Fabrication shops that weld tanks, gearbox housings and machine frames lose hours turning heavy work with a crane, and weld many seams overhead. They need a floor-standing welding positioner: a powered turntable that also tilts, so that each seam can be brought flat and round seams can be turned past a fixed torch. Tilting is a setting movement, made a few times an hour. Turning goes on while the arc burns, so the welding current must return through the machine without harming it.

The positioner works indoors among spatter and grinding dust. One welder runs it, with a control in the hand. A load must stay where it is when power fails. Shops move the machine by crane now and then. It is a middle-priced product: buyers pay for a sound machine, not for refinement. About 25 a year will be built.

| Need | Target or limit |
|---|---|
| Payload | 5,000 kg, its centre 150 mm above the face and 150 mm off the turning axis |
| Tilt | from level to at least 120° forward; full stroke within 3 minutes |
| Turning | endless both ways, 0.06 to 0.8 rpm at full load |
| Work face | at least 1.35 m across; no higher than 1.35 m when level |
| Clamping | M20 bolts at any radius from 200 to 550 mm |
| Swing | work of 1.8 m diameter turns clear of the floor with the face upright |
| Floor space, bare face, whole stroke | 2.2 m wide, 2.4 m deep |
| Mass | 3,000 kg at most |
| Supply | 415 V three-phase, 16 A socket, 4.5 kW |
| Welding current | 400 A |
| Stopping | emergency stops on the machine and in the hand; both axes hold without power |
| Floor fixing | M20 anchors |

The designer's answer:

**1. What the load asks of each axis**

The payload weighs 5,000 × 9.81 = 49 kN. With the face upright and the load off centre, turning needs 49 × 0.15 = 7.4 kN m.

Tilt depends on how far the face lies from the tilt axis. Gear, guard and hub put it 180 mm above. The load's centre is then 330 above and 150 aside, a lever of 362 mm, so tilting needs 17.8 kN m. The cradle's own weight hangs below the axis and should bring this to about 17.4. I size on the larger figure.

**2. Two pedestals, with the table above them**

- *A single column* where one pedestal now stands would have its bearing 0.69 m from the table's centre. Even a centred load would bend it with 49 × 0.69 = 34 kN m. Two trunnions share the payload, 31 kN at most on one.
- *A dropped cradle* could put the load's centre on the tilt axis and leave only 7.4 kN m to tilt. But 1.8 m work must then pass between the pedestals. The trunnion bosses now stand 1.3 m apart, so the machine would grow from 1.93 to 2.43 m wide, against 2.2 allowed.

So the table lies above the pedestals, and the tilt drive pays for it.

**3. An axis 1,020 mm above the floor**

Work of 1.8 m diameter then clears the floor by 1,020 − 900 = 120 mm, and the level face stands at 1,200. The bare table's edge passes 236 above the floor.

I take the stroke to 135°, where a fillet under a flange lies flat. The pedestals' fronts slope back at 46°, almost parallel to the table in that position, and leave its rim about 30 mm of room. That gap can crush a hand, and so can the 37 mm left over the pedestals' tops when the table comes back to level. Nothing guards either yet: before release fronts and tops need pressure-sensitive edges that stop the tilt.

The legs reach 350 ahead of the axis. The load's centre gets 12 mm past them: 5,000 × 12 = 60,000 kg mm. Even if all its 2,600 kg lay under the axis, the machine would resist with 910,000. Four 24 mm holes take the anchors.

The lifting lugs stand 315 mm behind the axis, over the centre of mass. Summed piece by piece, with the table bare and level, the machine's moment about the axis is 830,000 kg mm, and 830,000 / 2,634 = 315. Lugs 50 mm further forward would let it hang 11° heel down, since its centre lies only some 250 below their eyes. That centre is also about 60 right of the middle, so the sling's right leg is hooked 40 shorter. Legs at 70° keep the left one off the table's edge. The balance is to be proved at the first lift. The load chart stands behind the left lug, 21 mm clear of its pad.

**4. Tilting through a toothed quadrant**

A reducer on the trunnion itself would have to give 17.8 kN m, through a pin of about 120 mm at 50 MPa. A quadrant of 635 mm pitch radius and a 17-tooth pinion divide the torque by 5.9. The pinion needs 3.2 kN m, and the 65 mm pins carry no torque.

- Two worm reducers, 25:1 and 60:1, follow a 1.5 kW motor. The second is rated 4.2 kN m, which gives 4.2 × 5.88 × 0.95 = 23.5 kN m at the cradle.
- Worms waste power, which matters little in a setting movement, and the 60:1 stage locks itself.
- A clutch ahead of that stage slips at 200 N m, or 30 kN m at the cradle, to spare the drive on a stop. The reducer then gives 200 × 60 × 0.45 = 5.4 kN m, and bears 5.9 for a moment. The 0.45 is an estimate: it must be measured, and the clutch set lower if it proves higher.
- The pinion sits 36° below the rear horizontal. The stroke uses the rim from 9° to 144°, within its 172.8° of teeth.
- A drive wall carries the pinion shaft's inner bearing. A folded tie joins it to the right pedestal and keeps the pinion square to the quadrant.
- The reducer hangs on the shaft. Its arm slides on a bronze bush, so the shaft has no third bearing.

Each trunnion runs in two bronze bushes, 65 × 60 mm. In normal use, payload, own weight and tooth force add up to 61 kN at most: 61,000 / (2 × 65 × 60) = 7.8 MPa on average. A run onto the end stop can bring up to 210 kN for a moment, or 27 MPa. Spread so evenly, these forces act 73 mm from the cradle's boss and bend the pin with 166 and 570 MPa, and the second is more than C45 bears. The bushes' true shares must be worked out, and the pin made thicker or of stronger steel if they don't bring this down enough.

**5. A closed cradle**

The quadrant holds the cradle at one end only, so the beam is twisted. A 10 mm folded trough, 410 × 230, closed by a 25 mm deck, sees about 10 MPa of shear in its plain section. Two diaphragms stiffen it beside the spindle. The stress round the 272 mm hole in its floor, its weakest place, is still to be worked out. The turning drive doesn't fit inside, so the deck reaches back over a motor bay.

**6. Turning while the arc burns**

A 2.2 kW motor on an inverter drives a 240:1 reducer and a 22/132-tooth pair. The reducer's 1,500 N m give 1,500 × 6 × 0.95 = 8.5 kN m, 15% above the need. This worm doesn't lock itself. Its motor's brake must hold 7,400 / 1,440 = 5.1 N m and gives 20.

Two opposed taper rollers, 150 and 110 mm in bore, carry the spindle. With the table upright, the payload bends the 150 mm section under the flange with 49 × 0.402 = 19.7 kN m, or 60 MPa, and 64 with the table's own weight. The 130/150 step sees about 75, an estimate still to be tested. Two 20 mm dowels carry the peak of 12 kN m from gear to hub: 71 kN each, 225 MPa in shear. That is too much to ask of the unhardened ISO 2338 pins now drawn, so hardened ones must replace them.

A copper disc and two 250 A brushes lead the welding current round the bearings.

**7. A table made in thirds**

Six 22 mm slots take M20 bolts. Each ends in a 40 mm hole that lets the head in from above, outside the clamping range. These holes and the rim beneath set the diameter at 1,525. That is wider than our cutting bed, so three sectors are welded along three of the slots. Six ribs lie between the slots.

**8. Cables and stops**

No cable crosses the turning axis. The rotation motor's cable hangs in a slack loop between base and cradle. Limit switches end the tilt, and solid stops follow half a degree later. Either emergency stop cuts both drives and sets both brakes.

**Making, at 25 a year**

- Patterns and press tools don't pay. Base, cradle and quadrant are profiled plate, folded sheet and sawn section, welded and stress relieved.
- Every cut plate has its edges broken with a grinder or file before it is welded or painted. A sharp edge cuts hands, and paint thins out on it.
- Trunnion bosses are bored in line after welding, with 2.5 mm of stock a side.
- The deck's two bores are cut in one holding, which fixes the gear centres.
- Quadrant teeth are milled last, about the web's saddle.
- Spindle, housing and hub are turned as loose pieces. The table is faced from its hub, a third at a time, and overhangs the router's bed.
- Bought: motors, reducers, bearings, seals, brushes, switchgear and pendant.

**Assembly and service**

1. Press the bushes into the base. Fit pinion shaft, drive wall and tie, then dowel them and hang the reducers.
2. Bolt and dowel the quadrant to the cradle. Fit spindle housing and turning drive.
3. Lower in the spindle, grind its shim to suit the measured gap and add the gear.
4. Screw down the table from its face, and ream the dowel holes through hub and gear together.
5. Crane the cradle into mesh and push in the trunnion pins.
6. Mount and wire the control box, then test earth, limits and brakes.

The gear guard's halves slide out from under the table. The trunnions' bushes and both gear meshes have grease nipples.

**Check against the brief**

- Payload: met by calculation for the torque of both drives; open for trunnion pins and cradle floor; missed by the hub dowels now drawn. To be proved with a test load.
- Tilt: met, 135° in 140 s.
- Turning: endless, and 1.0 rpm at the top. Smooth running at 0.06 rpm, 86 rpm at the motor, is to be tested.
- Work face: met, 1,525 mm across and 1,200 high.
- Clamping: met, bolts from radius 179 to beyond 600.
- Swing: met, 120 mm to spare.
- Floor space: met, 1.93 × 2.09 m with the box door shut.
- Mass: met by estimate, 2,600 kg; to be weighed.
- Supply: met by estimate. Both axes at full load need 2.6 kW at the motor shafts, about 3.4 kW from the socket.
- Welding current: met, 500 A by the brushes' rating.
- Stopping: met by design; brakes to be tested under load.
- Floor fixing: met.
- Dust and spatter: to be tested. Only grease keeps grit out of the trunnion bushes.
- Price: not costed.

Weak spots: safe guarding is missed at the pedestals' fronts and tops, and at the tilt pinion. The pinion's guard is open toward the quadrant, so tilt runs only while a button is held. That doesn't protect a helper's fingers, so before release a fixed cover must keep them from the teeth on both sides of the mesh, and a flap at each end, where the teeth run in under it, must stop the tilt when touched. Still to be worked out are how the cover fits round the pinion's bearings and goes on before the cradle, and the flaps' hinges, switches and wiring, with enough travel for teeth that move at 11 mm/s to stop before they pinch. The model has neither cover nor flaps yet. Finger access there and at the turning pinion, the door gasket's squeeze and the pendant cable's fit in its gland are to be tested. The door must be hung with its locks turned open.

design.py (build123d, millimetres) builds the pieces and their assembly, and ends with product, the parts list, where each made piece names the folder of its shop programs. Its other words: bodies: what moves as one, the first standing still; joins: how the copies of a body hold; joints: a tree, each at 0 in the pose drawn; couples: gears, screws, belts and cables; followers: pushed along until they touch; cables: drawn only; order: each copy with the way it comes from, and how far; show: about six seconds of the product at work; carries: the load of its use; yearly: how many are made in a year; spec: the ratings, loads, sizes and flows of such a product; drives: what moves each axis; tools: tool points with their payload; unit: two parts of one bought reducer or screw; tolerances: datums, sizes and fits that matter, by piece. Part 1 of 5:

FILE: design.py
"""Two-axis welding positioner for 5 tonnes: a cradle tilts between two pedestals and carries a turning table."""

import functools
import math
from collections import namedtuple

from build123d import *


# ---------------------------------------------------------------- arithmetic

sin = lambda degrees: math.sin(math.radians(degrees))
cos = lambda degrees: math.cos(math.radians(degrees))
tan = lambda degrees: math.tan(math.radians(degrees))
LEFT, RIGHT = -1, 1
UP, DOWN, TO_LEFT, TO_RIGHT, TO_FRONT, TO_REAR = (0, 0, 1), (0, 0, -1), (-1, 0, 0), (1, 0, 0), (0, -1, 0), (0, 1, 0)
ON, UNDER, CORNER = (Align.CENTER, Align.CENTER, Align.MIN), (Align.CENTER, Align.CENTER, Align.MAX), (Align.MIN,) * 3


def polar(r, degrees, centre=(0, 0)):
    return centre[0] + r * cos(degrees), centre[1] + r * sin(degrees)


def circle_of(diameter, count, first=0, centre=(0, 0)):
    return [polar(diameter / 2, first + 360 * k / count, centre) for k in range(count)]


def corners_of(width, height, centre=(0, 0)):
    return [(centre[0] + i * width / 2, centre[1] + j * height / 2) for i in (-1, 1) for j in (-1, 1)]


def shifted(places, by):
    return [(x + by[0], y + by[1]) for x, y in places]


def heading(a, b):
    return math.degrees(math.atan2(b[1] - a[1], b[0] - a[0]))


def tangent(point, centre, r, side):
    """Where a line from the point touches the circle."""
    return polar(r, heading(centre, point) + side * math.degrees(math.acos(r / math.dist(point, centre))), centre)


def inset(before, corner, after, first, second):
    """The corner of a path when the edges that meet there move to their left."""
    a, b = heading(before, corner), heading(corner, after)
    return polar((first * cos(b - a) - second) / sin(b - a), a, polar(first, a + 90, corner))


def eased(profile, size):
    """A turned profile (diameter, height), listed anticlockwise, with its square outside corners chamfered."""
    points, out = [(d / 2, z) for d, z in profile], []
    for before, corner, after in zip([points[-1], *points], points, [*points[1:], points[0]]):
        square = abs((heading(corner, after) - heading(before, corner)) % 360 - 90) < 1
        if corner[0] and square and min(math.dist(corner, before), math.dist(corner, after)) > 1.5 * size:
            out += [polar(size, heading(corner, before), corner), polar(size, heading(corner, after), corner)]
        else:
            out.append(corner)
    return [(round(2 * r, 3), round(z, 3)) for r, z in out]


def sleeve(bore, outside, length):
    return [(bore, 0), (outside, 0), (outside, length), (bore, length)]


# ---------------------------------------------------------------- sizes: axes

TABLE_D, TABLE_Z, TABLE_X = 1525, 1200, -35
AXIS_Z, TILT_RANGE, OVERTRAVEL = 1020, 135, 0.5
PAYLOAD_KG, LOAD_OFFSET = 5000, 150

# ---------------------------------------------------------------- sizes: base

CHANNEL_H, CHANNEL_W, CHANNEL_T = 140, 90, 10
LEG_IN, TOE, HEEL = 690, -340, 1270
LEG_OUT = LEG_IN + CHANNEL_W
WELD_GAP, LASER_GAP = 2, 0.3  # on the diameter of a torch cut and of a laser cut hole that a piece is welded into
WELD_STOCK = 2.5  # a side, on the bores and faces that are machined after welding
CAP_T, STIFFENER_Y = 10, (85, 680)
ANCHOR_D, ANCHOR_IN, ANCHOR_Y = 24, 52, (250, 1150)  # for M20 floor anchors
SMALL_HOLE_D, LEG_HOLE_Y = 10, -128
FRONT_MEMBER_Y, REAR_MEMBER_Y = 640, HEEL  # their webs
BEARER_X, DRIVE_BEARER_X = -55, 446  # their webs
BEARER_LENGTH = REAR_MEMBER_Y - CHANNEL_W - FRONT_MEMBER_Y
BEARER_STIFFENER_Y = (770, 1000)  # between the drive's bolts

# Pedestals, in y and z from the tilt axis
BOSS_D, BOSS_IN, BOSS_OUT = 152, 650, 790
PIN_D, BUSH_D, BUSH_LENGTH, RUNNING_PLAY = 65, 75, 60, 0.06
BUSH_PRESS, BUSH_CLOSING = 0.09, 0.08  # a bush's bore closes by nearly its interference, so it is turned that much over size
WASHER_D, WASHER_T, END_FLOAT = 140, 3, 0.2  # all four thrust faces are cut after welding, to one length gauge
PEDESTAL_W, SHELL_T, SHELL_R, WALL_T = 115, 8, 12, 20
WALL_IN, SHELL_DEPTH = LEG_OUT - PEDESTAL_W, PEDESTAL_W - WALL_T
FRONT_SLOPE, REAR_SLOPE, SHOULDER_Y, KNEE_Y = 46, 40, 830, 550
NOSE_TOP, NOSE_FRONT = (0, BOSS_D / 2), polar(BOSS_D / 2, 270 - FRONT_SLOPE)
KNEE = (KNEE_Y, NOSE_FRONT[1] - (KNEE_Y - NOSE_FRONT[0]) * tan(FRONT_SLOPE))
SHOULDER = (SHOULDER_Y, BOSS_D / 2)
HIP = (HEEL, SHOULDER[1] - (HEEL - SHOULDER_Y) * tan(REAR_SLOPE))
PEDESTAL = [NOSE_FRONT, KNEE, (KNEE_Y, CHANNEL_H - AXIS_Z), (HEEL, CHANNEL_H - AXIS_Z), HIP, SHOULDER, NOSE_TOP]
GUSSET_Y, GUSSET_W, GUSSET_H, GUSSET_T, GUSSET_R = 372, 80, 160, 6, 12
GUSSET_RUN, GUSSET_RISE = KNEE_Y - GUSSET_Y, AXIS_Z + KNEE[1] - CHANNEL_H
GUSSET_SLOPE, GUSSET_LENGTH = heading((0, 0), (GUSSET_RUN, GUSSET_RISE)), math.hypot(GUSSET_RUN, GUSSET_RISE)
LUG_Y, LUG_T, LUG_EYE, LUG_R, LUG_HOLE, LUG_FOOT = 305, 20, (56, 16), 56, 70, -104  # over the centre of mass, with the table bare and level
LUG_TOP, LUG_PAD_W, LUG_PAD_T = LUG_EYE[1] + LUG_R, 48, 6  # the pad spreads the lift over the shell
SLEEVE_D, SLEEVE_WALL, SLEEVE_AT = 76, 4, (880, -805)  # cable way through the left pedestal
SLEEVE_PROUD = 5
SLEEVE_LENGTH = PEDESTAL_W + 2 * SLEEVE_PROUD
HOUSING_T, HOUSING_R, HOUSING_FRONT, HOUSING_LIP, HOUSING_SKIRT = 6, 8, 750, 45, 60
COVER_T, COVER_W, COVER_Z = 2, 1310, (85, 712)
COVER_SCREWS = [(x, z) for z in (105, 690) for x in (-600, -200, 200, 600)]
COVER_REST, COVER_REST_X = (13, 20, 10), (-400, 400)  # reach, height of its lip, thickness
HANDLE, HANDLES_AT = (120, 30, 12), [(-450, 470), (450, 470)]  # centres, height, bar
CHART, CHART_AT, PLATE_T = (180, 224), (450, 920), 1
CHART_SCREWS = corners_of(CHART[0] - 18, CHART[1] - 18)

# ---------------------------------------------------------------- sizes: cradle

END_LEFT, END_RIGHT, END_LEFT_T, END_RIGHT_T = -585, 515, 25, 30  # inner faces, thicknesses
BEAM_W, BEAM_Z, BEAM_T, BEAM_R, DECK_Z, DECK_T = 410, 680, 10, 15, 910, 25
DECK_TOP = DECK_Z + DECK_T
DIAPHRAGM_X, DIAPHRAGM_SNIPE = 210, 25  # inside the beam, each side of the spindle's housing
END_LEFT_SIZE, END_RIGHT_SIZE = (290, -385, 5), (330, -448, 0)  # half width, bottom and shoulders, from the tilt axis
SPIGOT_D, PEAK_R, WELD_GROOVE = 110, 78, 10  # the bosses are groove welded where keeper and quadrant lie against them
KEEPER, KEEPER_PIN_PITCH, KEEPER_PITCH = (190, 50, 12), 34, 150
BAY_REAR, BAY_RIGHT, CHEEK_T, HOOD_T = 610, 202, 10, 2  # motor bay on the cradle's back
RIGHT_CHEEK_X, CHEEK_CUT = 290, (255, 155)  # it leaves a milling head 100 of room beside the reducer's seat, and its corner clears the tilt drive
BAY_SCREW_X, BAY_LAP, BAY_GLAND, ELBOW_ANGLE = (-540, -190, 160), 145, (430, 880), 130
CLAMP, CLAMP_PITCH, LOOP_CABLE_D = (34, 30, 27), 20, 12  # DIN 3015-1 clamps, for the cable that hangs between base and cradle
GUARD_D, GUARD_T, GUARD_Z, GUARD_TOP = 880, 3, 946, 1075  # no finger passes under it, and the table's ribs pass 25 over it
GUARD_H = GUARD_TOP - GUARD_Z - 2 * GUARD_T
GUARD_GAP, GUARD_SEAM, GUARD_PLAY = 10, 0.2, 3  # half angles at the pinion and between the guard's halves, and room round the spindle
GUARD_FOOT, GUARD_FOOT_ANGLES = (42, 40, 30, 4), (202, 338, 22, 110, 158)  # reach, height, width, thickness; two on the front half, three on the rear
PINION_HOOD = (176, 543)  # width and reach
BRACKET_X, BRACKET = 35, (140, 120, 10)
RATING_PLATE, RATING_AT, TAG, TAG_AT = (118, 75), (-440, 812), (80, 14), (-48, 716)

# Quadrant, at angles counted from the front downward. Teeth of 2 diametral pitch.
TILT_MODULE, QUADRANT_TEETH, TILT_PINION_TEETH, TILT_BACKLASH = 12.7, 100, 17, 0.4
RIM_TEETH = 48
RIM_SPAN = 360 * RIM_TEETH / QUADRANT_TEETH
RIM_FIRST = 45 - RIM_SPAN / 2  # the rim is drawn about the diagonal of its own frame
RIM_IN, RIM_X, RIM_W = 590, 520, 80
WEB_X, WEB_T, WEB_TOP, WEB_EAR = END_RIGHT + END_RIGHT_T, 30, 15, 630
QUADRANT_SEAT = 2 * PEAK_R  # a collar on the right boss, cut true to its bore after welding
SADDLE_R = QUADRANT_SEAT / 2 + 0.05  # centres the quadrant on that collar; open at the top, so it comes off with the cradle in place
WEB_HOLE_D, WEB_HOLE_AT = 100, (-487, -99)
RIB_ANGLES, RIB = [19 + 23 * k for k in range(7)], (58, 25, 20)
END_BLOCK = (56, 40, 15)
QUADRANT_BOLTS = [(y, -132 - 92 * k) for y in (-278, 278) for k in range(4)] + [(y, -408) for y in (-170, -57, 57, 170)]
QUADRANT_DOWELS = [(-113, -408), (278, -178)]  # reamed through web and end plate together, once they are bolted
STOP_ANGLE, STOP_T, STOP_BLOCK, STOP_LUG = 150, 60, (340, 60), (120, 75)  # block: radius, height; lug: length, height
STOP_LENGTH = STOP_BLOCK[1] + PEDESTAL_W - SHELL_T  # the block passes through the wall, and is welded to the shell too
LEVEL_LUG_R, FULL_LUG_R, LEVEL_SWITCH_R, FULL_SWITCH_R = 245, 315, 270, 410
SWITCH_BRACKET, SWITCH_SCREW_Y, SLOT_PITCH = (70, 60, 6), 75, 52
PLUNGER_TRIP, PLUNGER_TRAVEL = 2, 6
CLIP_RING, CLIP_T = (12, 6), 2  # where a clip's eye lies from its screw; the stop lugs pass over these clips

# ---------------------------------------------------------------- sizes: tilt drive, all of it

TILT_PINION_ANGLE, TILT_PINION_W = 144, 88
TILT_PINION_AT = polar(TILT_MODULE * (QUADRANT_TEETH + TILT_PINION_TEETH) / 2, 180 + TILT_PINION_ANGLE)
PINION_Y, PINION_Z = TILT_PINION_AT[0], AXIS_Z + TILT_PINION_AT[1]
TILT_GUARD = (130, 99, 190)  # its walls from the pinion's axis, its tips toward the quadrant, its width
BOLT_WASHER_T = 3
Unit = namedtuple("Unit", "bore d race width middle square pitch flange boss height bolt")
OUTER_UNIT = Unit(55, 100, 24, 55.6, 25, 162, 130, 20, 43, 58.4, 16)  # flange bearing unit UCF211
INNER_UNIT = Unit(80, 140, 32, 82.6, 34, 208, 165, 22, 58, 83.3, 20)  # UCF216
UNIT_DOWEL = 8  # each unit is set by a gauge from the trunnion's bore, and then reamed and dowelled
DRIVE_WALL_X, DRIVE_WALL_T, DRIVE_WALL_R, DRIVE_WALL_Y = 406, 20, 160, (600, 1120)
FOOT_T, FOOT_Y, FOOT_BOLT_X, FOOT_BOLT_Y = 20, (570, 1150), 381, (680, 820, 960, 1100)
FOOT_DOWEL_X, FOOT_DOWEL_Y = 371, (750, 1030)  # reamed through foot and bearer together, once the shaft turns freely
TIE_Y, TIE_Z, TIE_W, TIE_T, TIE_R, TIE_FLANGE = 770, 760, 260, 10, 15, 85  # ties the drive wall's top to the right pedestal, so the pinion stays square to the quadrant under load
TIE_BOLT_Z, TIE_BOLT_PITCH, TIE_DOWEL_D, TIE_MARGIN = 48, 100, 12, 10  # a dowel stands between each two bolts; the drive wall passes the tie by the margin, for the weld
Worm = namedtuple("Worm", "centres ratio wheel_r wheel_w journal case_r case_w barrel_r reach shaft")
MAIN_WORM = Worm(185, 60, 155, 60, 110, 185, 160, 62, 225, 35)
FIRST_WORM = Worm(90, 25, 72, 34, 50, 95, 90, 44, 150, 36)
TURN_WORM = Worm(130, 240, 106, 48, 80, 138, 140, 58, 180, 40)
MAIN_WIDTH, MAIN_GAP, HOLLOW_PROUD, ADAPTER_Z, ADAPTER_BOLT_CIRCLE = 190, 6, 2, 99, 160
MAIN_X = DRIVE_WALL_X - MAIN_GAP - MAIN_WIDTH / 2  # the main reducer hangs on the pinion shaft, clear of the wall
ARM_LENGTH, ARM_EYE, ARM_T, ARM_PIN_HEAD = 300, 120, 35, (70, 10)  # its torque arm
SlideBush = namedtuple("SlideBush", "bore d flats length")
ARM_BUSH = SlideBush(40, 70, 58, 40)  # bronze; its flats bear 7 MPa under the rated load, and 13 when the clutch slips
ARM_PLAY, ARM_SLIDE, ARM_DRAW = 0.1, 3, 0.5  # on the pin and at the flats; each way along the arm; by which the pin's tip stays short of the washer
ARM_PIN_NECK, ARM_WASHER = ARM_BUSH.bore + 10, (21, 50, 6)  # DIN 6340 washer for M20
MOTOR_FLANGE, MOTOR_BOLT_CIRCLE, MOTOR_SPIGOT = 200, 165, 130  # IEC flange FT165
Motor = namedtuple("Motor", "d length shaft shaft_length rpm")
TILT_MOTOR, TURN_MOTOR = Motor(178, 370, 24, 50, 1420), Motor(196, 430, 28, 60, 1440)
SHAFT_X, PINION_SEAT, COLLAR_D, COLLAR_W = MAIN_X - MAIN_WIDTH / 2, 70, 90, 5
SEAT_FROM = DRIVE_WALL_X + DRIVE_WALL_T + INNER_UNIT.height - SHAFT_X
SEAT_TO = SEAT_FROM + COLLAR_W + TILT_PINION_W  # the inner unit alone locates the shaft: this shoulder stands 4 off the outer one
SPACER_D, END_DISC, END_BOLT_PITCH = 96, (105, 10), 40
Key = namedtuple("Key", "w h length depth middle")  # DIN 6885 form A
PINION_KEY = Key(20, 12, 70, 7.5, SEAT_FROM + COLLAR_W + TILT_PINION_W / 2)
REDUCER_KEY, REDUCER_KEY_ANGLES = Key(22, 14, 180, 9, MAIN_WIDTH / 2), (0, 180)  # in a steel hollow shaft, their flanks bear 66 MPa under the rated load

# ---------------------------------------------------------------- sizes: table and rotation drive

TABLE_PLATE, TABLE_STOCK, SECTORS = 30, 3, 3  # face, edge and centre lose the stock once the table is welded
TABLE_T = TABLE_PLATE - TABLE_STOCK
TABLE_UNDER = TABLE_Z - TABLE_T
SLOTS, SLOT_W, SLOT_FROM, SLOT_TO, SLOT_EYE, SLOT_ANGLE = 6, 22, 168, 675, 40, 33  # slots for M20 bolts
RING_RADII, RING_W, RING_DEPTH = (250, 400, 550), 2, 0.5
CENTRE_D, CENTRE_PLUG_T = 210, 25
SKIRT_D, SKIRT_T, SKIRT_H = 1470, 10, 40
SEAM_BEVEL, SEAM_ANGLE, SEAM_END = 17, 60, SKIRT_D / 2 - SKIRT_T  # of the butt welds between the sectors; their bevels run out under the rim
TABLE_RIB_T, TABLE_RIB_H, TABLE_RIB_TAPER = 40, 73, (300, 540)  # the rated load on two feet at the slots' ends stresses a rib's root to 130 MPa
TURN_MODULE, GEAR_TEETH, TURN_PINION_TEETH, TURN_BACKLASH = 6, 132, 22, 0.25
GEAR_Z, GEAR_W, GEAR_WINDOW, GEAR_WINDOW_CIRCLE = 1000, 60, 150, 520
GEAR_SEAT_D, GEAR_SEAT_DEPTH, GEAR_SEAT_R = 240, 2, 1  # sunk below the plate's skin on both sides, and ground parallel
FLANGE_D, FLANGE_TOP = 230, GEAR_Z + GEAR_SEAT_DEPTH  # of the spindle; the hub's seat is as wide
HUB_D, HUB_Z, HUB_SEAT_H, HUB_BOLT_CIRCLE, HUB_BOLTS = 290, GEAR_Z + GEAR_W - GEAR_SEAT_DEPTH, 5, 170, 8
HUB_DOWEL_D, HUB_DOWEL_TOP, DOWEL_ROOM = 20, FLANGE_TOP + 100, 22  # reamed through hub and gear together, on the spindle; the hole is wider above and below
HUB_DOWEL_STOCK = 1  # hub and gear are both drilled so much under size, and two setting pins line these holes up while the screws are tightened
HUB_H, PILOT_D, PILOT_DEPTH = TABLE_UNDER - HUB_Z, 100, 17  # the spindle's pilot centres gear and hub
TURN_PINION_ANGLE, TURN_PINION_W, TURN_KEY = 80, 70, Key(20, 12, 63, 7.5, 35)
TURN_SHAFT = 70
TURN_SEAT, TURN_PINION_BORE = TURN_SHAFT + 0.02, TURN_SHAFT - 0.05  # shrunk on: without its key the pinion slips at 5800 N m, against a peak of 2100
TURN_AT = polar(TURN_MODULE * (GEAR_TEETH + TURN_PINION_TEETH) / 2, TURN_PINION_ANGLE, (TABLE_X, 0))
TURN_Z, TURN_PINION_Z, TURN_NECK, TURN_FLANGE, TURN_FLANGE_T = 800, GEAR_Z - 5, 130, 280, 20
TURN_SPIGOT, TURN_FACE_Z = (180, 12), DECK_Z + 2  # the reducer's seat in the deck
TURN_BOLTS = circle_of(240, 8, 22.5)
Taper = namedtuple("Taper", "bore d width cup")
UPPER_BEARING, LOWER_BEARING = Taper(150, 225, 48, 36), Taper(110, 170, 38, 29)  # 32030 X, 32022 X, packed with grease for life
UPPER_Z, LOWER_Z = 890, 750  # the cups' shoulders
UPPER_SEAL, LOWER_SEAL = (FLANGE_D, 260, 15), (130, 160, 12)  # DIN 3760 lip seals; the upper cone passes through its seal
SPINDLE_WAIST, SPINDLE_FILLET, TAIL_FILLET = 130, 8, 5  # with the table upright, the rated load bends the two upper fillets with 75 and 64 MPa, against fatigue limits of 133 and 117
CONE_COLLAR_D, CONE_COLLAR_T = 186, 10  # bridges the fillet under the flange, which is larger than the cone's own corner
BARREL_D, BARREL_HEAD, BARREL_BORE, BARREL_Z, BARREL_TOP = 266, 286, 152, 672, 975
BARREL_REGISTER, BARREL_FLANGE, BARREL_FLANGE_T, BARREL_SEAT_Z = 270, 346, 25, DECK_TOP - 2  # the housing is finished on its own, and screwed into the deck
BARREL_SCREWS, BARREL_ROOM = circle_of(316, 12, 15), 3  # each screw is pulled with 26 kN at most; room round its flange and its foot
RETAINER_Z, RETAINER_SPIGOT, RETAINER_BOLT_CIRCLE = 676, 4, 70
SHIM_T, SHIM_BLANK = 4, 5  # ground to measure for each spindle, between 3.2 and 4.8, to give the bearings 0.03 of preload
CAP_Z, CAP_D, CAP_FLANGE, CAP_FLANGE_T, CAP_FLOOR, CAP_BOLT_CIRCLE, CAP_SPIGOT, CAP_SPIGOT_H = 600, 150, 240, 12, 8, 212, 180, 20
RETURN_RING_D, RETURN_RING_T, RETURN_SCREW_PITCH = 110, 16, 20
BRUSH_D, BRUSH_LENGTH, BRUSH_PITCH, BRAID_D = 32, 30, 72, 10
HOLDER, HOLDER_FLOOR, HOLDER_SCREW_PITCH = (110, 44, 42), 6, 24
SPRING_D, SPRING_WIRE, SPRING_FITTED, SPRING_FREE = 24, 2, 16, 24
RETURN_BAR, RETURN_AT, INSULATOR_PITCH, INSULATOR = (130, 40, 8), (15, -160), 96, (30, 25, 8)

# ---------------------------------------------------------------- sizes: control box, seen from its door

BOX_W, BOX_H, BOX_DEPTH, BOX_T, BOX_AT = 492, 532, 200, 1.5, (806, 595)
DOOR_W, DOOR_H, DOOR_Z, DOOR_RIM = 503, 543, 205, 18
LIP_W, LOCKS = 16, [(-216, 165), (-216, -165)]
LOCK_D, LOCK_DEPTH, CAM_REACH, CAM_T = 16, 18, 25, 2.5  # quarter-turn locks, whose cams hook behind the lip
HINGE_Y, HINGE_SCREW_Z, HINGE_SCREW_PITCH = (-238, 238), 170, 16
PIVOT, KNUCKLE_D, KNUCKLE_W, DOOR_RANGE = (250.5, 182.5), 7, 10, 180  # the hinges' axis lies at the edge of the door's rim
DOOR_CLIP_AT, WALL_CLIP_AT, LOOM_EYE = (205, -10), (-140, 160), (24, 14)  # the door's loom hangs between two clips; an eye's size and height
GASKET_W, GASKET_T = 6.5, 5  # the box's edge sinks 1.5 into its middle
DEVICE_HOLE = 22.5  # for 22 mm panel devices
STOP_AT, ISOLATOR_AT, RESET_AT, SELECTOR_AT, LAMP_AT, SPEED_AT, FAULT_AT = (-18, 89), (-20, -75), (-21, -164), (-141, -53), (-150, -169), (101, -156), (85, 177)
DEVICES = [STOP_AT, ISOLATOR_AT, RESET_AT, SELECTOR_AT, LAMP_AT, SPEED_AT, FAULT_AT]
LEGEND, LEGEND_T = (30, 52), 1  # plates behind the reset button and the speed knob
STOP_NECK, KEY_RING, KEY_EYE = 20, (36, 1.5), 5  # the door's key hangs on a ring round the stop button's neck
FAN_AT, FAN_SIZE, FAN_PITCH, FAN_HOLE = (150, 96), 125, 105, 112  # height and depth on the front wall; a 120 mm fan
FILTER_T, MAT_D, MAT_T = 8, 118, 4  # the air leaves through a second filter, opposite in the rear wall
GLAND_HOLE, GLAND_PITCH, SIDE_GLANDS, FLOOR_GLANDS = 20.5, 1.5, [(-194, 121), (-134, 68), (-201, 59)], [(-170, 130), (-125, 130)]  # M20 glands
PILLARS, PILLAR_H, PILLAR_STUD, BACKPLATE = corners_of(350, 440), 20, 10, (396, 490, 4)
FRAME_EARTH_AT = (222, -80)
PANEL_Z = BOX_T + PILLAR_H + BACKPLATE[2]
INVERTER_AT, INVERTER, TRANSFORMER_AT, TRANSFORMER, MOUNT_T = (112, 112), (140, 184, 142), (-118, 150), (96, 84, 90), 3
CARD_AT, CARD, CARD_LIFT = (-14, 150), (90, 100, 1.6), 10
CARD_SCREWS = corners_of(CARD[0] - 10, CARD[1] - 10)
RAIL_Y, RAIL_LENGTH, RAIL_SCREW_PITCH = (-50, -170), 360, 340
BREAKER_X, FUSE_X, CONTACTOR_X, REVERSER_X, OVERLOAD_X = 125, 75, 28, -45, -118
Strip = namedtuple("Strip", "x width terminals height shoulder nose")
POWER_STRIP, CONTROL_STRIP = Strip(-89, 150, 24, 50, 40, 46), Strip(31, 73, 14, 64, 36, 56)  # the control terminals have two decks, so 28 ways
SAFETY_X, PHASE_X, BRAKE_X, RELAY_W = 85, 112, 139, 22.5
PLUG_AT = (-70, 110)  # height and depth of its clip on the rear wall
PENDANT, PENDANT_AT, PENDANT_ANGLE = (210, 70, 56), (-873, 860), -56
PENDANT_STOP, PENDANT_PITCH = (-69, 0, PENDANT[2] - 8), 28  # it lies on its side

# ---------------------------------------------------------------- drilled holes

PITCH = {3: 0.5, 4: 0.7, 6: 1, 8: 1.25, 10: 1.5, 12: 1.75, 16: 2, 20: 2.5}
CLEAR = {3: 3.4, 4: 4.5, 6: 6.6, 8: 9, 10: 11, 12: 13.5, 16: 17.5, 20: 22}
TAP_DRILL = {3: 2.5, 4: 3.3, 6: 5, 8: 6.8, 10: 8.5, 12: 10.2, 16: 14, 20: 17.5}
COUNTERBORE = {16: (26, 17), 20: (33, 21)}
DRILL_POINT, NIPPLE_PITCH = 0.5 / tan(59), 1
Drilled = namedtuple("Drilled", "at along d depth kind sunk")


def holes(points, d, depth, kind="drill", z=None, along=DOWN, sunk=0):
    """Holes from their mouths. kind: drill, ream or tap go through a wall of that depth; blind is a tapped hole with a floor, and centre a plain one. sunk: its countersink."""
    return [Drilled(tuple(p) if len(p) == 3 else (*p, depth if z is None else z), along, d, depth, kind, sunk) for p in points]


def mouth(hole):
    return Location(Plane(hole.at, z_dir=-Vector(hole.along)))


def sink(table):
    """Cuts the holes into the part being built."""
    for hole in table:
        with Locations(mouth(hole)):
            Cylinder(hole.d / 2, hole.depth, align=UNDER, mode=Mode.SUBTRACT)
        if hole.kind in ("blind", "centre"):
            core, floor = (TAP_DRILL[hole.d], hole.depth + 2 * PITCH[hole.d]) if hole.kind == "blind" else (hole.d, hole.depth)
            with Locations(mouth(hole)):
                add(turned([(0, 0), (0, -floor - core * DRILL_POINT), (core, -floor), (core, 0)]), mode=Mode.SUBTRACT)
        if hole.sunk:
            with Locations(mouth(hole)):
                add(turned([(0, 0), (0, -hole.sunk / 2), (hole.sunk, 0)]), mode=Mode.SUBTRACT)


# ---------------------------------------------------------------- shared features


def half_section(profile, fillets=()):
    """fillets: corners of the profile, each with its radius."""
    with BuildSketch(Plane.XZ) as sketch:
        Polygon(*[(d / 2, z) for d, z in profile], align=None)
        for (d, z), r in fillets:
            fillet(sketch.vertices().sort_by_distance((d / 2, z, 0))[0], r)
    return sketch.sketch


def turned(profile, fillets=()):
    with BuildPart() as part:
        revolve(half_section(profile, fillets), Axis.Z)
    return part.part


def block(x, y, z, mode=Mode.ADD):
    """A box between pairs of limits, in the part being built."""
    with Locations((min(x), min(y), min(z))):
        Box(abs(x[1] - x[0]), abs(y[1] - y[0]), abs(z[1] - z[0]), align=CORNER, mode=mode)


def drum(d, start, end, at=(0, 0), mode=Mode.ADD):
    """A cylinder along z, in the part being built."""
    with Locations((*at, min(start, end))):
        Cylinder(d / 2, abs(end - start), align=ON, mode=mode)


def roller(d, start, end, at=(0, 0), mode=Mode.ADD):
    """A cylinder along x, in the part being built."""
    with Locations(Plane.YZ.offset(min(start, end)).location * Pos(*at)):
        Cylinder(d / 2, abs(end - start), align=ON, mode=mode)


def bent_section(outside, t, r, plane=Plane.XY):
    """The section of folded sheet, from the corners of its outside, listed anticlockwise."""
    first, last = polar(t, heading(*outside[:2]) + 90, outside[0]), polar(t, heading(*outside[-2:]) + 90, outside[-1])
    inside = [first, *(inset(*outside[k:k + 3], t, t) for k in range(len(outside) - 2)), last]
    with BuildSketch(plane) as sketch:
        with BuildLine():
            FilletPolyline(*outside, radius=r + t)
            FilletPolyline(*inside, radius=r)
            Line(outside[0], first)
            Line(outside[-1], last)
        make_face()
    return sketch.sketch


def flange(a, b, t, r, height, start=(0, 0, 0), end=(0, 0, 0)):
    """A flange folded up along the edge a to b of a face that lies to its left.
    start, end: how far it passes that end in the bend, at the leg's foot and at its top."""
    length = math.dist(a, b)
    with BuildPart() as part:
        with BuildSketch(Plane.XZ):
            Polygon((-start[0], 0), (length + end[0], 0), (length + end[0], t), (-start[0], t), align=None)
        revolve(axis=Axis((0, 0, r + t), TO_LEFT), revolution_arc=90)
        with BuildSketch(Plane.XZ.offset(r)):
            Polygon((-start[1], r + t), (length + end[1], r + t), (length + end[2], height), (-start[2], height), align=None)
        extrude(amount=t)
    return part.part.moved(Pos(*a) * Rot(Z=heading(a, b)))


def tray(width, height, depth, t):
    """Four walls folded up from a floor, their corners open for welding."""
    x, y = width / 2 - 2 * t, height / 2 - 2 * t
    corners = [(-x, -y), (x, -y), (x, y), (-x, y)]
    with BuildPart() as part:
        Box(2 * x, 2 * y, t, align=ON)
        for a, b in zip(corners, corners[1:] + corners[:1]):
            add(flange(a, b, t, t, depth))
    return part.part


def channel(length, table=()):
    with BuildPart() as part:
        with BuildSketch():
            Rectangle(CHANNEL_H, CHANNEL_W, align=(Align.CENTER, Align.MIN))
            with Locations((0, CHANNEL_T)):
                Rectangle(CHANNEL_H - 2 * CHANNEL_T, CHANNEL_W, align=(Align.CENTER, Align.MIN), mode=Mode.SUBTRACT)
        extrude(amount=length)
        sink(table)
    return part.part


def plate(width, height, t, corner=0, table=()):
    with BuildPart() as part:
        with BuildSketch():
            RectangleRounded(width, height, corner) if corner else Rectangle(width, height)
        extrude(amount=t)
        sink(table)
    return part.part


def gap_half_angle(module, teeth, backlash, r):
    """Half the angle of the space between two involute teeth of 20 degrees, at radius r."""
    involute = lambda a: math.tan(a) - a
    pressure = math.acos(min(1, module * teeth / 2 * cos(20) / r))
    return math.degrees((math.pi * module / 2 + backlash) / (module * teeth) - involute(math.radians(20)) + involute(pressure))


def milled_flank(module, teeth, backlash, stock=0):
    """One side of a tooth space on +x, from the middle of its full-radius root to the tip: arcs (start, middle, end) and lines."""
    pitch = module * teeth / 2
    root, base, tip = pitch - 1.25 * module + stock, pitch * cos(20), pitch + module
    spot = lambda r: polar(r, gap_half_angle(module, teeth, backlash - 2 * stock, r))
    foot = root
    for _ in range(30):
        slope = heading(spot(foot), spot(foot + 0.01))
        fillet_r = spot(foot)[1] / cos(slope)
        foot += root + fillet_r * (1 - sin(slope)) - spot(foot)[0]
    centre = (spot(foot)[0] + fillet_r * sin(slope), 0)
    runs = [(polar(fillet_r, 180, centre), polar(fillet_r, 135, centre), spot(foot))]
    if base > foot:
        runs.append((spot(foot), spot(base)))
    radii = [max(foot, base) + (tip - max(foot, base)) * share for share in ((0, 0.12, 0.45, 1) if base > foot else (0, 1))]
    return runs + [(spot(a), spot((a + b) / 2), spot(b)) for a, b in zip(radii, radii[1:])]


def hobbed_flank(module, teeth, backlash):
    """The same for a hobbed gear, with a flat root and a fillet."""
    pitch, fillet_r = module * teeth / 2, (0.36 + 2.6 / teeth) * module
    root, base, tip = pitch - 1.25 * module, pitch * cos(20), pitch + module
    spot = lambda r: polar(r, gap_half_angle(module, teeth, backlash, r))
    foot = root
    for _ in range(30):
        slope = heading(spot(foot), spot(foot + 0.01))
        centre = polar(fillet_r, slope - 90, spot(foot))
        foot += root + fillet_r - math.hypot(*centre)
    corner = polar(fillet_r, 180, centre)
    runs = [((corner[0], 0), corner), (corner, polar(fillet_r, 145, centre), spot(foot)), *([(spot(foot), spot(base))] if base > foot else [])]
    radii = [max(foot, base) + (tip - max(foot, base)) * share for share in ((0, 0.3, 1) if base > foot else (0, 1))]
    return runs + [(spot(a), spot((a + b) / 2), spot(b)) for a, b in zip(radii, radii[1:])]


def tooth_space(flank):
    with BuildSketch() as sketch:
        with BuildLine():
            for run in flank:
                ThreePointArc(*run) if len(run) == 3 else Line(*run)
            x, y = flank[-1][-1]
            Polyline((x, y), (x + 3, y), (x + 3, 0))
            mirror(about=Plane.XZ)
        make_face()
    return sketch.sketch


def gear_face(module, teeth, flank):
    """A whole gear with a tooth on +x."""
    space = tooth_space(flank)
    with BuildSketch() as sketch:
        Circle(module * (teeth + 2) / 2)
        with PolarLocations(0, teeth, 180 / teeth):
            add(space, mode=Mode.SUBTRACT)
    return sketch.sketch


KEYWAY_R = 0.6


def keyway_top(key, bore):
    return bore / 2 + key.h - key.depth + KEYWAY_R


def keyway_face(key, bore):
    with BuildSketch() as sketch:
        RectangleRounded(keyway_top(key, bore), key.w, KEYWAY_R, align=(Align.MIN, Align.CENTER))
    return sketch.sketch


# ---------------------------------------------------------------- base


def leg_holes(side):
    anchors = holes([(-side * CHANNEL_H / 2, ANCHOR_IN, y - TOE) for y in ANCHOR_Y], ANCHOR_D, CHANNEL_T, along=(side, 0, 0))
    return anchors + holes([(side * CHANNEL_H / 2, ANCHOR_IN, LEG_HOLE_Y - TOE)], SMALL_HOLE_D, CHANNEL_T, along=(-side, 0, 0))


def make_right_leg():
    return channel(HEEL - TOE, leg_holes(RIGHT))


def make_left_leg():
    return mirror(make_right_leg(), Plane.YZ)


def make_leg_cap():
    return plate(CHANNEL_W, CHANNEL_H, CAP_T, 6)


def make_leg_stiffener():
    return plate(CHANNEL_W - CHANNEL_T, CHANNEL_H - 2 * CHANNEL_T, CAP_T)


def make_front_member():
    return channel(2 * LEG_IN)


REAR_CLEAT_X, REAR_CLEAT_Y = (-560, -120, 560), 1215
REAR_COVER_HOLES = holes([(z - CHANNEL_H / 2, 0, x + LEG_IN) for x, z in COVER_SCREWS[:4]], 6, CHANNEL_T, "tap", along=TO_REAR)
REAR_CLEAT_HOLES = holes([(CHANNEL_H / 2, REAR_MEMBER_Y - REAR_CLEAT_Y, x + LEG_IN) for x in REAR_CLEAT_X], 6, CHANNEL_T, "tap", along=TO_LEFT)


def make_rear_member():
    return channel(2 * LEG_IN, REAR_COVER_HOLES + REAR_CLEAT_HOLES)


def make_bearer():
    return channel(BEARER_LENGTH)


def under_foot(x, places):
    return [(-CHANNEL_H / 2, DRIVE_BEARER_X - x, y - FRONT_MEMBER_Y) for y in places]


BEARER_BOLT_HOLES = holes(under_foot(FOOT_BOLT_X, FOOT_BOLT_Y), CLEAR[16], CHANNEL_T, along=TO_RIGHT)
BEARER_DOWEL_HOLES = holes(under_foot(FOOT_DOWEL_X, FOOT_DOWEL_Y), 12, CHANNEL_T, "ream", along=TO_RIGHT)


def make_drive_bearer():
    return channel(BEARER_LENGTH, BEARER_BOLT_HOLES + BEARER_DOWEL_HOLES)


@functools.cache
def pedestal_shell():
    """The outer face, with flanges folded in along the top, back and front; the boss closes its nose."""
    edge, nose = SHELL_R + SHELL_T, (BOSS_D + LASER_GAP) / 2
    clear_of_boss = lambda depth: math.sqrt(nose**2 - (BOSS_D / 2 - depth)**2)
    front = polar(clear_of_boss(edge), -FRONT_SLOPE, polar(BOSS_D / 2 - edge, 270 - FRONT_SLOPE))
    top = (clear_of_boss(edge), BOSS_D / 2 - edge)
    knee, toe, heel, hip, shoulder = (inset(*PEDESTAL[k:k + 3], *by) for k, by in enumerate(((edge, edge), (edge, 0), (0, edge), (edge, edge), (edge, edge))))
    square, at_boss = (0, 0, 0), (0, *[clear_of_boss(edge) - clear_of_boss(SHELL_T)] * 2)
    mitre = lambda angle: (-0.5, *[SHELL_R * tan(angle / 2) - 0.5] * 2)
    with BuildPart() as part:
        with BuildSketch():
            Polygon(front, knee, toe, heel, hip, shoulder, top, align=None)
            Circle(nose, mode=Mode.SUBTRACT)
        extrude(amount=SHELL_T)
        for a, b, start, end in ((front, knee, at_boss, (-9, -9, -9)), (knee, toe, (-16, -16, 4 - SHELL_DEPTH), square), (heel, hip, square, mitre(90 - REAR_SLOPE)),
                                 (hip, shoulder, mitre(90 - REAR_SLOPE), mitre(REAR_SLOPE)), (shoulder, top, mitre(REAR_SLOPE), at_boss)):
            add(flange(a, b, SHELL_T, SHELL_R, SHELL_DEPTH, start, end))
    return part.part


LEFT_SHELL_HOLES = [hole for centre, places, d in ((BOX_AT, PILLARS, 8), (BOX_AT, [FRAME_EARTH_AT], 6), (CHART_AT, CHART_SCREWS, 3))
                    for hole in holes([(centre[0] - x, centre[1] + y - AXIS_Z) for x, y in places], d, SHELL_T, "tap", z=0, along=UP)]


def make_left_shell():
    with BuildPart() as part:
        add(pedestal_shell())
        drum(SLEEVE_D + LASER_GAP, 0, SHELL_T, SLEEVE_AT, Mode.SUBTRACT)
        sink(LEFT_SHELL_HOLES)
    return part.part


def make_right_shell():
    return mirror(pedestal_shell(), Plane.YZ)


def pedestal_wall_face():
    with BuildSketch() as sketch:
        tips = [polar(25, -FRONT_SLOPE, NOSE_FRONT), polar(25, 0, NOSE_TOP)]
        Polygon(tips[0], *PEDESTAL[1:-1], tips[1], (0, 0), align=None)
        with Locations(polar(WELD_GAP / 2, 180 - FRONT_SLOPE / 2)):  # the boss lies in the bottom of this saddle
            Circle((BOSS_D + WELD_GAP) / 2, mode=Mode.SUBTRACT)
    return sketch.sketch


def unit_bolts(unit):
    return corners_of(unit.pitch, unit.pitch)


def unit_dowels(unit):
    return [(way * (unit.pitch / 2 + 5), way * (unit.pitch / 4 + 5)) for way in (-1, 1)]


def on_stop_line(r, offset):
    """A place on the right pedestal: out along the stop block's middle line, and aside from it toward the rear."""
    return polar(offset, 270 + STOP_ANGLE, polar(r, 180 + STOP_ANGLE))


# Each limit switch: its radius, the way that its plunger points, and where its lug meets it
SWITCHES = [(LEVEL_SWITCH_R, 1, STOP_T / 2 / cos(OVERTRAVEL) + (LEVEL_SWITCH_R - 4) * tan(OVERTRAVEL)),
            (FULL_SWITCH_R, -1, -STOP_T / 2 / cos(OVERTRAVEL) - (FULL_SWITCH_R - 4) * tan(OVERTRAVEL))]
WALL_CLAMPS = [((760, -600), 90), ((600, -60), 180)]  # with the way that the cable runs


def clamp_screws(at=(0, 0), way=90):
    return circle_of(CLAMP_PITCH, 2, way + 90, at)


LEFT_WALL_HOLES = holes([place for clamp in WALL_CLAMPS for place in clamp_screws(*clamp)], 6, WALL_T, "tap")
OUTER_UNIT_HOLES = [hole for places, d, kind in ((unit_bolts(OUTER_UNIT), OUTER_UNIT.bolt, "tap"), (unit_dowels(OUTER_UNIT), UNIT_DOWEL, "ream"))
                    for hole in holes(shifted([(y, -z) for y, z in places], TILT_PINION_AT), d, WALL_T, kind, z=0, along=UP)]
SWITCH_WALL_HOLES = holes([on_stop_line(r + k * SLOT_PITCH / 2, tip - way * SWITCH_SCREW_Y) for r, way, tip in SWITCHES for k in (-1, 1)], 6, WALL_T, "tap", z=0, along=UP)
WALL_CLIPS = [((820, 340), 210), ((540, 170), 180), ((300, 120), 200), ((200, 0), 270)]  # on the stop line, with the way that the cable runs
CLIP_WALL_HOLES = holes([on_stop_line(*polar(CLIP_RING[0], way - 90, at)) for at, way in WALL_CLIPS], 6, WALL_T, "tap", z=0, along=UP)
GUARD_SCREW_OUT = GUARD_FOOT[0] - 13
GUARD_WALL_HOLES = holes([polar(TILT_GUARD[0] + GUARD_SCREW_OUT, TILT_PINION_ANGLE + way * 90, TILT_PINION_AT) for way in (-1, 1)], 8, WALL_T, "tap", z=0, along=UP)
RIGHT_WALL_HOLES = OUTER_UNIT_HOLES + SWITCH_WALL_HOLES + CLIP_WALL_HOLES + GUARD_WALL_HOLES
TIE_BOLTS, TIE_DOWELS = ([(k * TIE_BOLT_PITCH, TIE_BOLT_Z) for k in steps] for steps in ((-1, 0, 1), (-0.5, 0.5)))
TIE_WALL_HOLES = holes(shifted(TIE_BOLTS, (TIE_Y, TIE_Z - AXIS_Z)), 16, WALL_T, "tap", z=0, along=UP)
TIE_WALL_DOWEL_HOLES = holes(shifted(TIE_DOWELS, (TIE_Y, TIE_Z - AXIS_Z)), TIE_DOWEL_D, WALL_T, "ream", z=0, along=UP)


def make_left_wall():
    with BuildPart() as part:
        extrude(pedestal_wall_face(), WALL_T)
        drum(SLEEVE_D + WELD_GAP, 0, WALL_T, polar(WELD_GAP / 2, 90, SLEEVE_AT), Mode.SUBTRACT)  # the sleeve lies on this hole's bottom
        sink(LEFT_WALL_HOLES)
    return part.part


def make_right_wall():
    with BuildPart() as part:
        extrude(pedestal_wall_face(), WALL_T)
        with BuildSketch(), Locations(Rot(Z=180 + STOP_ANGLE) * Pos(STOP_BLOCK[0] - WELD_GAP / 2, 0)):
            Rectangle(STOP_T + WELD_GAP, STOP_T + WELD_GAP)
            with GridLocations(STOP_T, STOP_T, 2, 2):
                Circle(3)  # clears the block's corners
        extrude(amount=WALL_T, mode=Mode.SUBTRACT)
        sink(RIGHT_WALL_HOLES + TIE_WALL_HOLES + TIE_WALL_DOWEL_HOLES)
    return part.part


VENT_HOLE = holes([(GUSSET_LENGTH / 2, 0)], SMALL_HOLE_D, GUSSET_T, z=0, along=UP)


def make_foot_gusset():
    """A wedge sawn from hollow section; its sloping face lies on z = 0."""
    with BuildPart() as part:
        with BuildSketch(Plane.YZ), Locations((0, GUSSET_H / 2)):
            RectangleRounded(GUSSET_W, GUSSET_H, GUSSET_R)
            RectangleRounded(GUSSET_W - 2 * GUSSET_T, GUSSET_H - 2 * GUSSET_T, GUSSET_R - GUSSET_T, mode=Mode.SUBTRACT)
        extrude(amount=GUSSET_LENGTH)
        with BuildSketch(Plane.XZ):
            Polygon((0, 0), (GUSSET_LENGTH, 0), polar(GUSSET_RUN, GUSSET_SLOPE), align=None)
        extrude(amount=GUSSET_W, both=True, mode=Mode.INTERSECT)
        sink(VENT_HOLE)
    return part.part


BOSS_LENGTH = BOSS_OUT - BOSS_IN
TRUNNION_BOSS = eased(sleeve(BUSH_D, BOSS_D, BOSS_LENGTH), 1)
NIPPLE_HOLE = holes([(-BOSS_D / 2, 0, BOSS_LENGTH / 2)], 8, 40, "tap", along=TO_RIGHT)
JIG_HOLE = holes([polar(47, 30)], 8, 16, "blind", z=BOSS_LENGTH)  # holds the boring jig, and is plugged afterwards


def make_trunnion_boss():
    with BuildPart() as part:
        revolve(half_section(TRUNNION_BOSS), Axis.Z)
        sink(NIPPLE_HOLE + JIG_HOLE)
    return part.part


BUSH = eased(sleeve(PIN_D + BUSH_CLOSING, BUSH_D + BUSH_PRESS, BUSH_LENGTH), 1)


def make_trunnion_bush():
    return turned(BUSH)


def make_thrust_washer():
    return turned(sleeve(PIN_D + 0.5, WASHER_D, WASHER_T))


def make_lug_pad():
    return plate(LUG_PAD_W, LUG_TOP - LUG_FOOT, LUG_PAD_T, 4)


def make_lifting_lug():
    foot, top = (14 - LUG_PAD_T, LUG_FOOT), LUG_TOP
    with BuildPart() as part:
        with BuildSketch():
            with BuildLine():
                Polyline((LUG_EYE[0], top), (0, top), (0, LUG_FOOT), foot, tangent(foot, LUG_EYE, LUG_R, 1))
                ThreePointArc(tangent(foot, LUG_EYE, LUG_R, 1), polar(LUG_R, 20, LUG_EYE), (LUG_EYE[0], top))
            make_face()
            with Locations(LUG_EYE):
                Circle(LUG_HOLE / 2, mode=Mode.SUBTRACT)
        extrude(amount=LUG_T)
    return part.part


def make_cable_sleeve():
    return turned(sleeve(SLEEVE_D - 2 * SLEEVE_WALL, SLEEVE_D, SLEEVE_LENGTH))

HOUSING_HOLES = holes([(HEEL, z - AXIS_Z, x + WALL_IN) for x, z in COVER_SCREWS[4:]], 6, HOUSING_T, "tap", along=TO_LEFT)


def make_rear_housing():
    outside = [(HEEL, HIP[1] - HOUSING_SKIRT), HIP, SHOULDER, (HOUSING_FRONT, SHOULDER[1]), (HOUSING_FRONT, SHOULDER[1] - HOUSING_LIP)]
    with BuildPart() as part:
        extrude(bent_section(outside, HOUSING_T, HOUSING_R), 2 * WALL_IN, dir=UP)
        sink(HOUSING_HOLES)
    return part.part


HANDLE_FEET = [(k * HANDLE[0] / 2, 0) for k in (-1, 1)]
HANDLE_SCREWS = [place for at in HANDLES_AT for place in shifted(HANDLE_FEET, at)]


def make_drive_cover():
    with BuildPart() as part:
        with BuildSketch():
            with Locations((0, sum(COVER_Z) / 2)):
                RectangleRounded(COVER_W, COVER_Z[1] - COVER_Z[0], 8)
            with Locations(COVER_SCREWS + HANDLE_SCREWS):
                Circle(CLEAR[6] / 2, mode=Mode.SUBTRACT)
            with Locations((0, 290)), GridLocations(180, 26, 3, 6):
                SlotOverall(150, 8, mode=Mode.SUBTRACT)  # air for the tilt motor
        extrude(amount=COVER_T)
    return part.part


def make_cover_rest():
    """The drive cover's lower edge stands in its notch, so the cover stays up with its screws out."""
    reach, lip, t = COVER_REST
    notch = COVER_T + 1
    with BuildPart() as part:
        with BuildSketch():
            Polygon((0, -lip), (reach, -lip), (reach, lip), (2 * notch, lip), (notch, lip - 2 * notch), (notch, 0), (0, 0), align=None)
        extrude(amount=t)
    return part.part


def make_stop_block():
    return plate(STOP_T, STOP_T, STOP_LENGTH)


SWITCH_SCREW_HOLES = holes([(-11, 0), (11, 0)], 4, SWITCH_BRACKET[2], "tap")


def make_switch_bracket():
    with BuildPart() as part:
        with BuildSketch():
            RectangleRounded(*SWITCH_BRACKET[:2], 5)
            with GridLocations(SLOT_PITCH, 0, 2, 1):
                SlotOverall(26, CLEAR[6], rotation=90, mode=Mode.SUBTRACT)  # sets where the switch trips
        extrude(amount=SWITCH_BRACKET[2])
        sink(SWITCH_SCREW_HOLES)
    return part.part


def make_load_chart():
    return plate(*CHART, PLATE_T, 3, holes(CHART_SCREWS, CLEAR[3], PLATE_T))


# ---------------------------------------------------------------- tilt drive

INNER_UNIT_HOLES = holes(unit_bolts(INNER_UNIT), INNER_UNIT.bolt, DRIVE_WALL_T, "tap") + holes(unit_dowels(INNER_UNIT), UNIT_DOWEL, DRIVE_WALL_T, "ream")


def make_drive_wall():
    """Stands round the pinion shaft, and carries its inner bearing, the tie and the pin for the main reducer's torque arm."""
    bottom = CHANNEL_H + FOOT_T - PINION_Z
    front, rear, heel = (DRIVE_WALL_Y[0] - PINION_Y, bottom), (DRIVE_WALL_Y[1] - PINION_Y, bottom), (DRIVE_WALL_Y[1] - PINION_Y, bottom + 60)
    top_rear, top_front = ((TIE_Y + way * (TIE_W / 2 + TIE_MARGIN) - PINION_Y, TIE_Z + TIE_T + TIE_MARGIN - PINION_Z) for way in (1, -1))
    first, last = tangent(front, (0, 0), DRIVE_WALL_R, -1), tangent(top_front, (0, 0), DRIVE_WALL_R, 1)
    with BuildPart() as part:
        with BuildSketch():
            with BuildLine():
                Polyline(first, front, rear, heel, top_rear, top_front, last)
                ThreePointArc(last, polar(DRIVE_WALL_R, 180), first)
            make_face()
            Circle(SPACER_D / 2 + 5, mode=Mode.SUBTRACT)
            with Locations((0, -ARM_LENGTH)):
                Circle((ARM_PIN_NECK + WELD_GAP) / 2, mode=Mode.SUBTRACT)
        extrude(amount=DRIVE_WALL_T)
        sink(INNER_UNIT_HOLES)
    return part.part


TIE_BOLT_HOLES = holes([(TIE_T, *at) for at in TIE_BOLTS], CLEAR[16], TIE_T, along=TO_LEFT)
TIE_DOWEL_HOLES = holes([(TIE_T, *at) for at in TIE_DOWELS], TIE_DOWEL_D, TIE_T, "ream", along=TO_LEFT)


def make_drive_tie():
    """Passes over the pinion's guard. Its end is welded to the drive wall, and its flange is bolted and dowelled to the right wall."""
    reach = WALL_IN - DRIVE_WALL_X - DRIVE_WALL_T
    with BuildPart() as part:
        extrude(bent_section([(0, TIE_FLANGE), (0, 0), (reach, 0)], TIE_T, TIE_R, Plane.XZ.offset(-TIE_W / 2)), TIE_W, dir=TO_FRONT)
        sink(TIE_BOLT_HOLES + TIE_DOWEL_HOLES)
    return part.part


def stepped(seats, chamfer_size=1):
    """A solid shaft from its seats (diameter, from, to)."""
    return eased([(0, seats[0][1]), *[(d, z) for d, *ends in seats for z in ends], (0, seats[-1][2])], chamfer_size)


ARM_TIP = -MAIN_GAP - ARM_BUSH.length + ARM_DRAW
ARM_PIN = stepped([(ARM_BUSH.bore - ARM_PLAY, ARM_TIP, -MAIN_GAP), (ARM_PIN_NECK, -MAIN_GAP, DRIVE_WALL_T), (ARM_PIN_HEAD[0], DRIVE_WALL_T, DRIVE_WALL_T + ARM_PIN_HEAD[1])])
ARM_PIN_HOLE = holes([(0, 0)], 20, 28, "blind", z=ARM_TIP, along=UP)


def make_arm_pin():
    """Welded into the drive wall from both sides. A bolt and washer on its tip clamp the bush to its shoulder."""
    with BuildPart() as part:
        revolve(half_section(ARM_PIN), Axis.Z)
        sink(ARM_PIN_HOLE)
    return part.part


ARM_BUSH_BLANK = eased(sleeve(ARM_BUSH.bore, ARM_BUSH.d, ARM_BUSH.length), 1)


def make_arm_bush():
    """Its flats take the reducer's torque. The arm's slotted eye slides along them, so the pin doesn't strain the shaft."""
    with BuildPart() as part:
        revolve(half_section(ARM_BUSH_BLANK), Axis.Z)
        Box(ARM_BUSH.flats, ARM_BUSH.d + 2, ARM_BUSH.length, align=ON, mode=Mode.INTERSECT)
    return part.part


FOOT_AT = (DRIVE_BEARER_X - CHANNEL_W / 2, sum(FOOT_Y) / 2)
FOOT_BOLT_HOLES = holes([(FOOT_BOLT_X - FOOT_AT[0], y - FOOT_AT[1]) for y in FOOT_BOLT_Y], CLEAR[16], FOOT_T)
FOOT_DOWEL_HOLES = holes([(FOOT_DOWEL_X - FOOT_AT[0], y - FOOT_AT[1]) for y in FOOT_DOWEL_Y], 12, FOOT_T, "ream")


def make_drive_foot():
    return plate(CHANNEL_W, FOOT_Y[1] - FOOT_Y[0], FOOT_T, 8, FOOT_BOLT_HOLES + FOOT_DOWEL_HOLES)


SHAFT_LENGTH, JOURNAL_FROM = WALL_IN - 4 - SHAFT_X, SEAT_FROM - INNER_UNIT.width
# The pinion is shrunk on. The last seat slides in the outer unit, whose set screws are tightened once the drive stand is dowelled.
SHAFT_SEATS = [(INNER_UNIT.bore - 0.03, 0, JOURNAL_FROM), (INNER_UNIT.bore + 0.02, JOURNAL_FROM, SEAT_FROM), (COLLAR_D, SEAT_FROM, SEAT_FROM + COLLAR_W),
               (PINION_SEAT + 0.08, SEAT_FROM + COLLAR_W, SEAT_TO), (OUTER_UNIT.bore - 0.02, SEAT_TO, SHAFT_LENGTH)]
KEYWAYS = [(PINION_KEY, PINION_SEAT, 0), *[(REDUCER_KEY, INNER_UNIT.bore, angle) for angle in REDUCER_KEY_ANGLES]]
END_BOLTS = [(0, k * END_BOLT_PITCH / 2) for k in (-1, 1)]
SHAFT_HOLES = holes(END_BOLTS, 12, 22, "blind", z=0, along=UP)


def key_outline(key, bore):
    with BuildSketch(Plane.YZ.offset(bore / 2 - key.depth)) as sketch:
        with Locations((0, key.middle)):
            SlotOverall(key.length, key.w, rotation=90)
    return sketch.sketch


def make_pinion_shaft():
    with BuildPart() as part:
        revolve(half_section(stepped(SHAFT_SEATS)), Axis.Z)
        for key, bore, angle in KEYWAYS:
            extrude(key_outline(key, bore).rotate(Axis.Z, angle), key.h, mode=Mode.SUBTRACT)
        sink(SHAFT_HOLES)
    return part.part


SPACER_FROM = MAIN_WIDTH + HOLLOW_PROUD
SPACER = eased(sleeve(INNER_UNIT.bore + 0.5, SPACER_D, JOURNAL_FROM - SPACER_FROM), 0.5)


def make_reducer_spacer():
    return turned(SPACER)


END_PLATE_HOLES = holes(END_BOLTS, CLEAR[12], END_DISC[1], z=0, along=UP)


def make_shaft_end_plate():
    """Draws the reducer's hollow shaft, the spacer and the inner bearing against the collar."""
    with BuildPart() as part:
        drum(END_DISC[0], 0, END_DISC[1])
        sink(END_PLATE_HOLES)
    return part.part


def pinion_blank(module, teeth, bore, width):
    return eased(sleeve(bore, module * (teeth + 2), width), 1.5)


def make_tilt_pinion():
    with BuildPart() as part:
        extrude(gear_face(TILT_MODULE, TILT_PINION_TEETH, milled_flank(TILT_MODULE, TILT_PINION_TEETH, TILT_BACKLASH)), TILT_PINION_W)
        revolve(half_section(pinion_blank(TILT_MODULE, TILT_PINION_TEETH, PINION_SEAT, TILT_PINION_W)), Axis.Z, mode=Mode.INTERSECT)
        extrude(keyway_face(PINION_KEY, PINION_SEAT), TILT_PINION_W, mode=Mode.SUBTRACT)
    return part.part


TILT_NIPPLE_HOLE = holes([(TILT_GUARD[0], 0, WALL_IN - RIM_X - RIM_W / 2)], 8, GUARD_T, "tap", along=TO_LEFT)  # feeds grease onto the teeth


def make_tilt_guard():
    """Round three sides of the pinion; the quadrant's teeth pass its tips, toward -x, at 11 mm/s and only while a button is held."""
    half, tip, width = TILT_GUARD
    corners = [polar(half / cos(22.5), 45 * k + 22.5) for k in range(-2, 2)]
    with BuildPart() as part:
        extrude(bent_section([(-tip, -half), *corners, (-tip, half)], GUARD_T, GUARD_T + 1), width, dir=UP)
        sink(TILT_NIPPLE_HOLE)
    return part.part


# ---------------------------------------------------------------- cradle; the beam and deck have their origin on the table's axis

BEAM_X = (END_LEFT - TABLE_X, END_RIGHT - TABLE_X)
BEAM_COVER_HOLES = holes([(x - TABLE_X, BAY_LAP + 16) for x in (BAY_SCREW_X[0], BAY_SCREW_X[1] - 40, BAY_SCREW_X[2])], 8, BEAM_T, "tap", z=0, along=UP)
INSULATOR_HOLES = holes([(RETURN_AT[0] - TABLE_X + k * INSULATOR_PITCH / 2, RETURN_AT[1]) for k in (-1, 1)], 8, BEAM_T, "tap", z=0, along=UP)


def make_cradle_beam():
    half, height = BEAM_W / 2, DECK_Z - BEAM_Z
    with BuildPart() as part:
        extrude(bent_section([(-half, height), (-half, 0), (half, 0), (half, height)], BEAM_T, BEAM_R, Plane.YZ.offset(BEAM_X[0])), END_RIGHT - END_LEFT, dir=TO_RIGHT)
        drum(BARREL_D + 2 * BARREL_ROOM, 0, BEAM_T, mode=Mode.SUBTRACT)
        drum(12, 0, BEAM_T, (-300, 0), Mode.SUBTRACT)  # vent
        sink(BEAM_COVER_HOLES + INSULATOR_HOLES)
    return part.part


def make_beam_diaphragm():
    """Keeps the beam square, and carries the deck beside the housing's flange. Its corners clear the beam's bends."""
    half, height, snipe = BEAM_W / 2 - BEAM_T, DECK_Z - BEAM_Z - BEAM_T, DIAPHRAGM_SNIPE
    with BuildPart() as part:
        with BuildSketch():
            Polygon((-half, height), (-half, snipe), (snipe - half, 0), (half - snipe, 0), (half, snipe), (half, height), align=None)
        extrude(amount=BEAM_T)
    return part.part


DECK_PINION = (TURN_AT[0] - TABLE_X, TURN_AT[1])
TURN_BOLT_HOLES = holes(shifted(TURN_BOLTS, DECK_PINION), CLEAR[16], DECK_T)
GUARD_SCREW_HOLES = holes([polar(GUARD_D / 2 + GUARD_SCREW_OUT, angle) for angle in GUARD_FOOT_ANGLES], 8, DECK_T, "tap")
DECK_COVER_HOLES = holes([(x - TABLE_X, BAY_REAR, DECK_T / 2) for x in BAY_SCREW_X], 8, 16, "blind", along=TO_FRONT)
DECK_BARREL_HOLES = holes(BARREL_SCREWS, 16, BARREL_SEAT_Z - DECK_Z, "tap")
TURN_SEAT_D, BARREL_SEAT_D = TURN_FLANGE + 4, BARREL_FLANGE + 2 * BARREL_ROOM
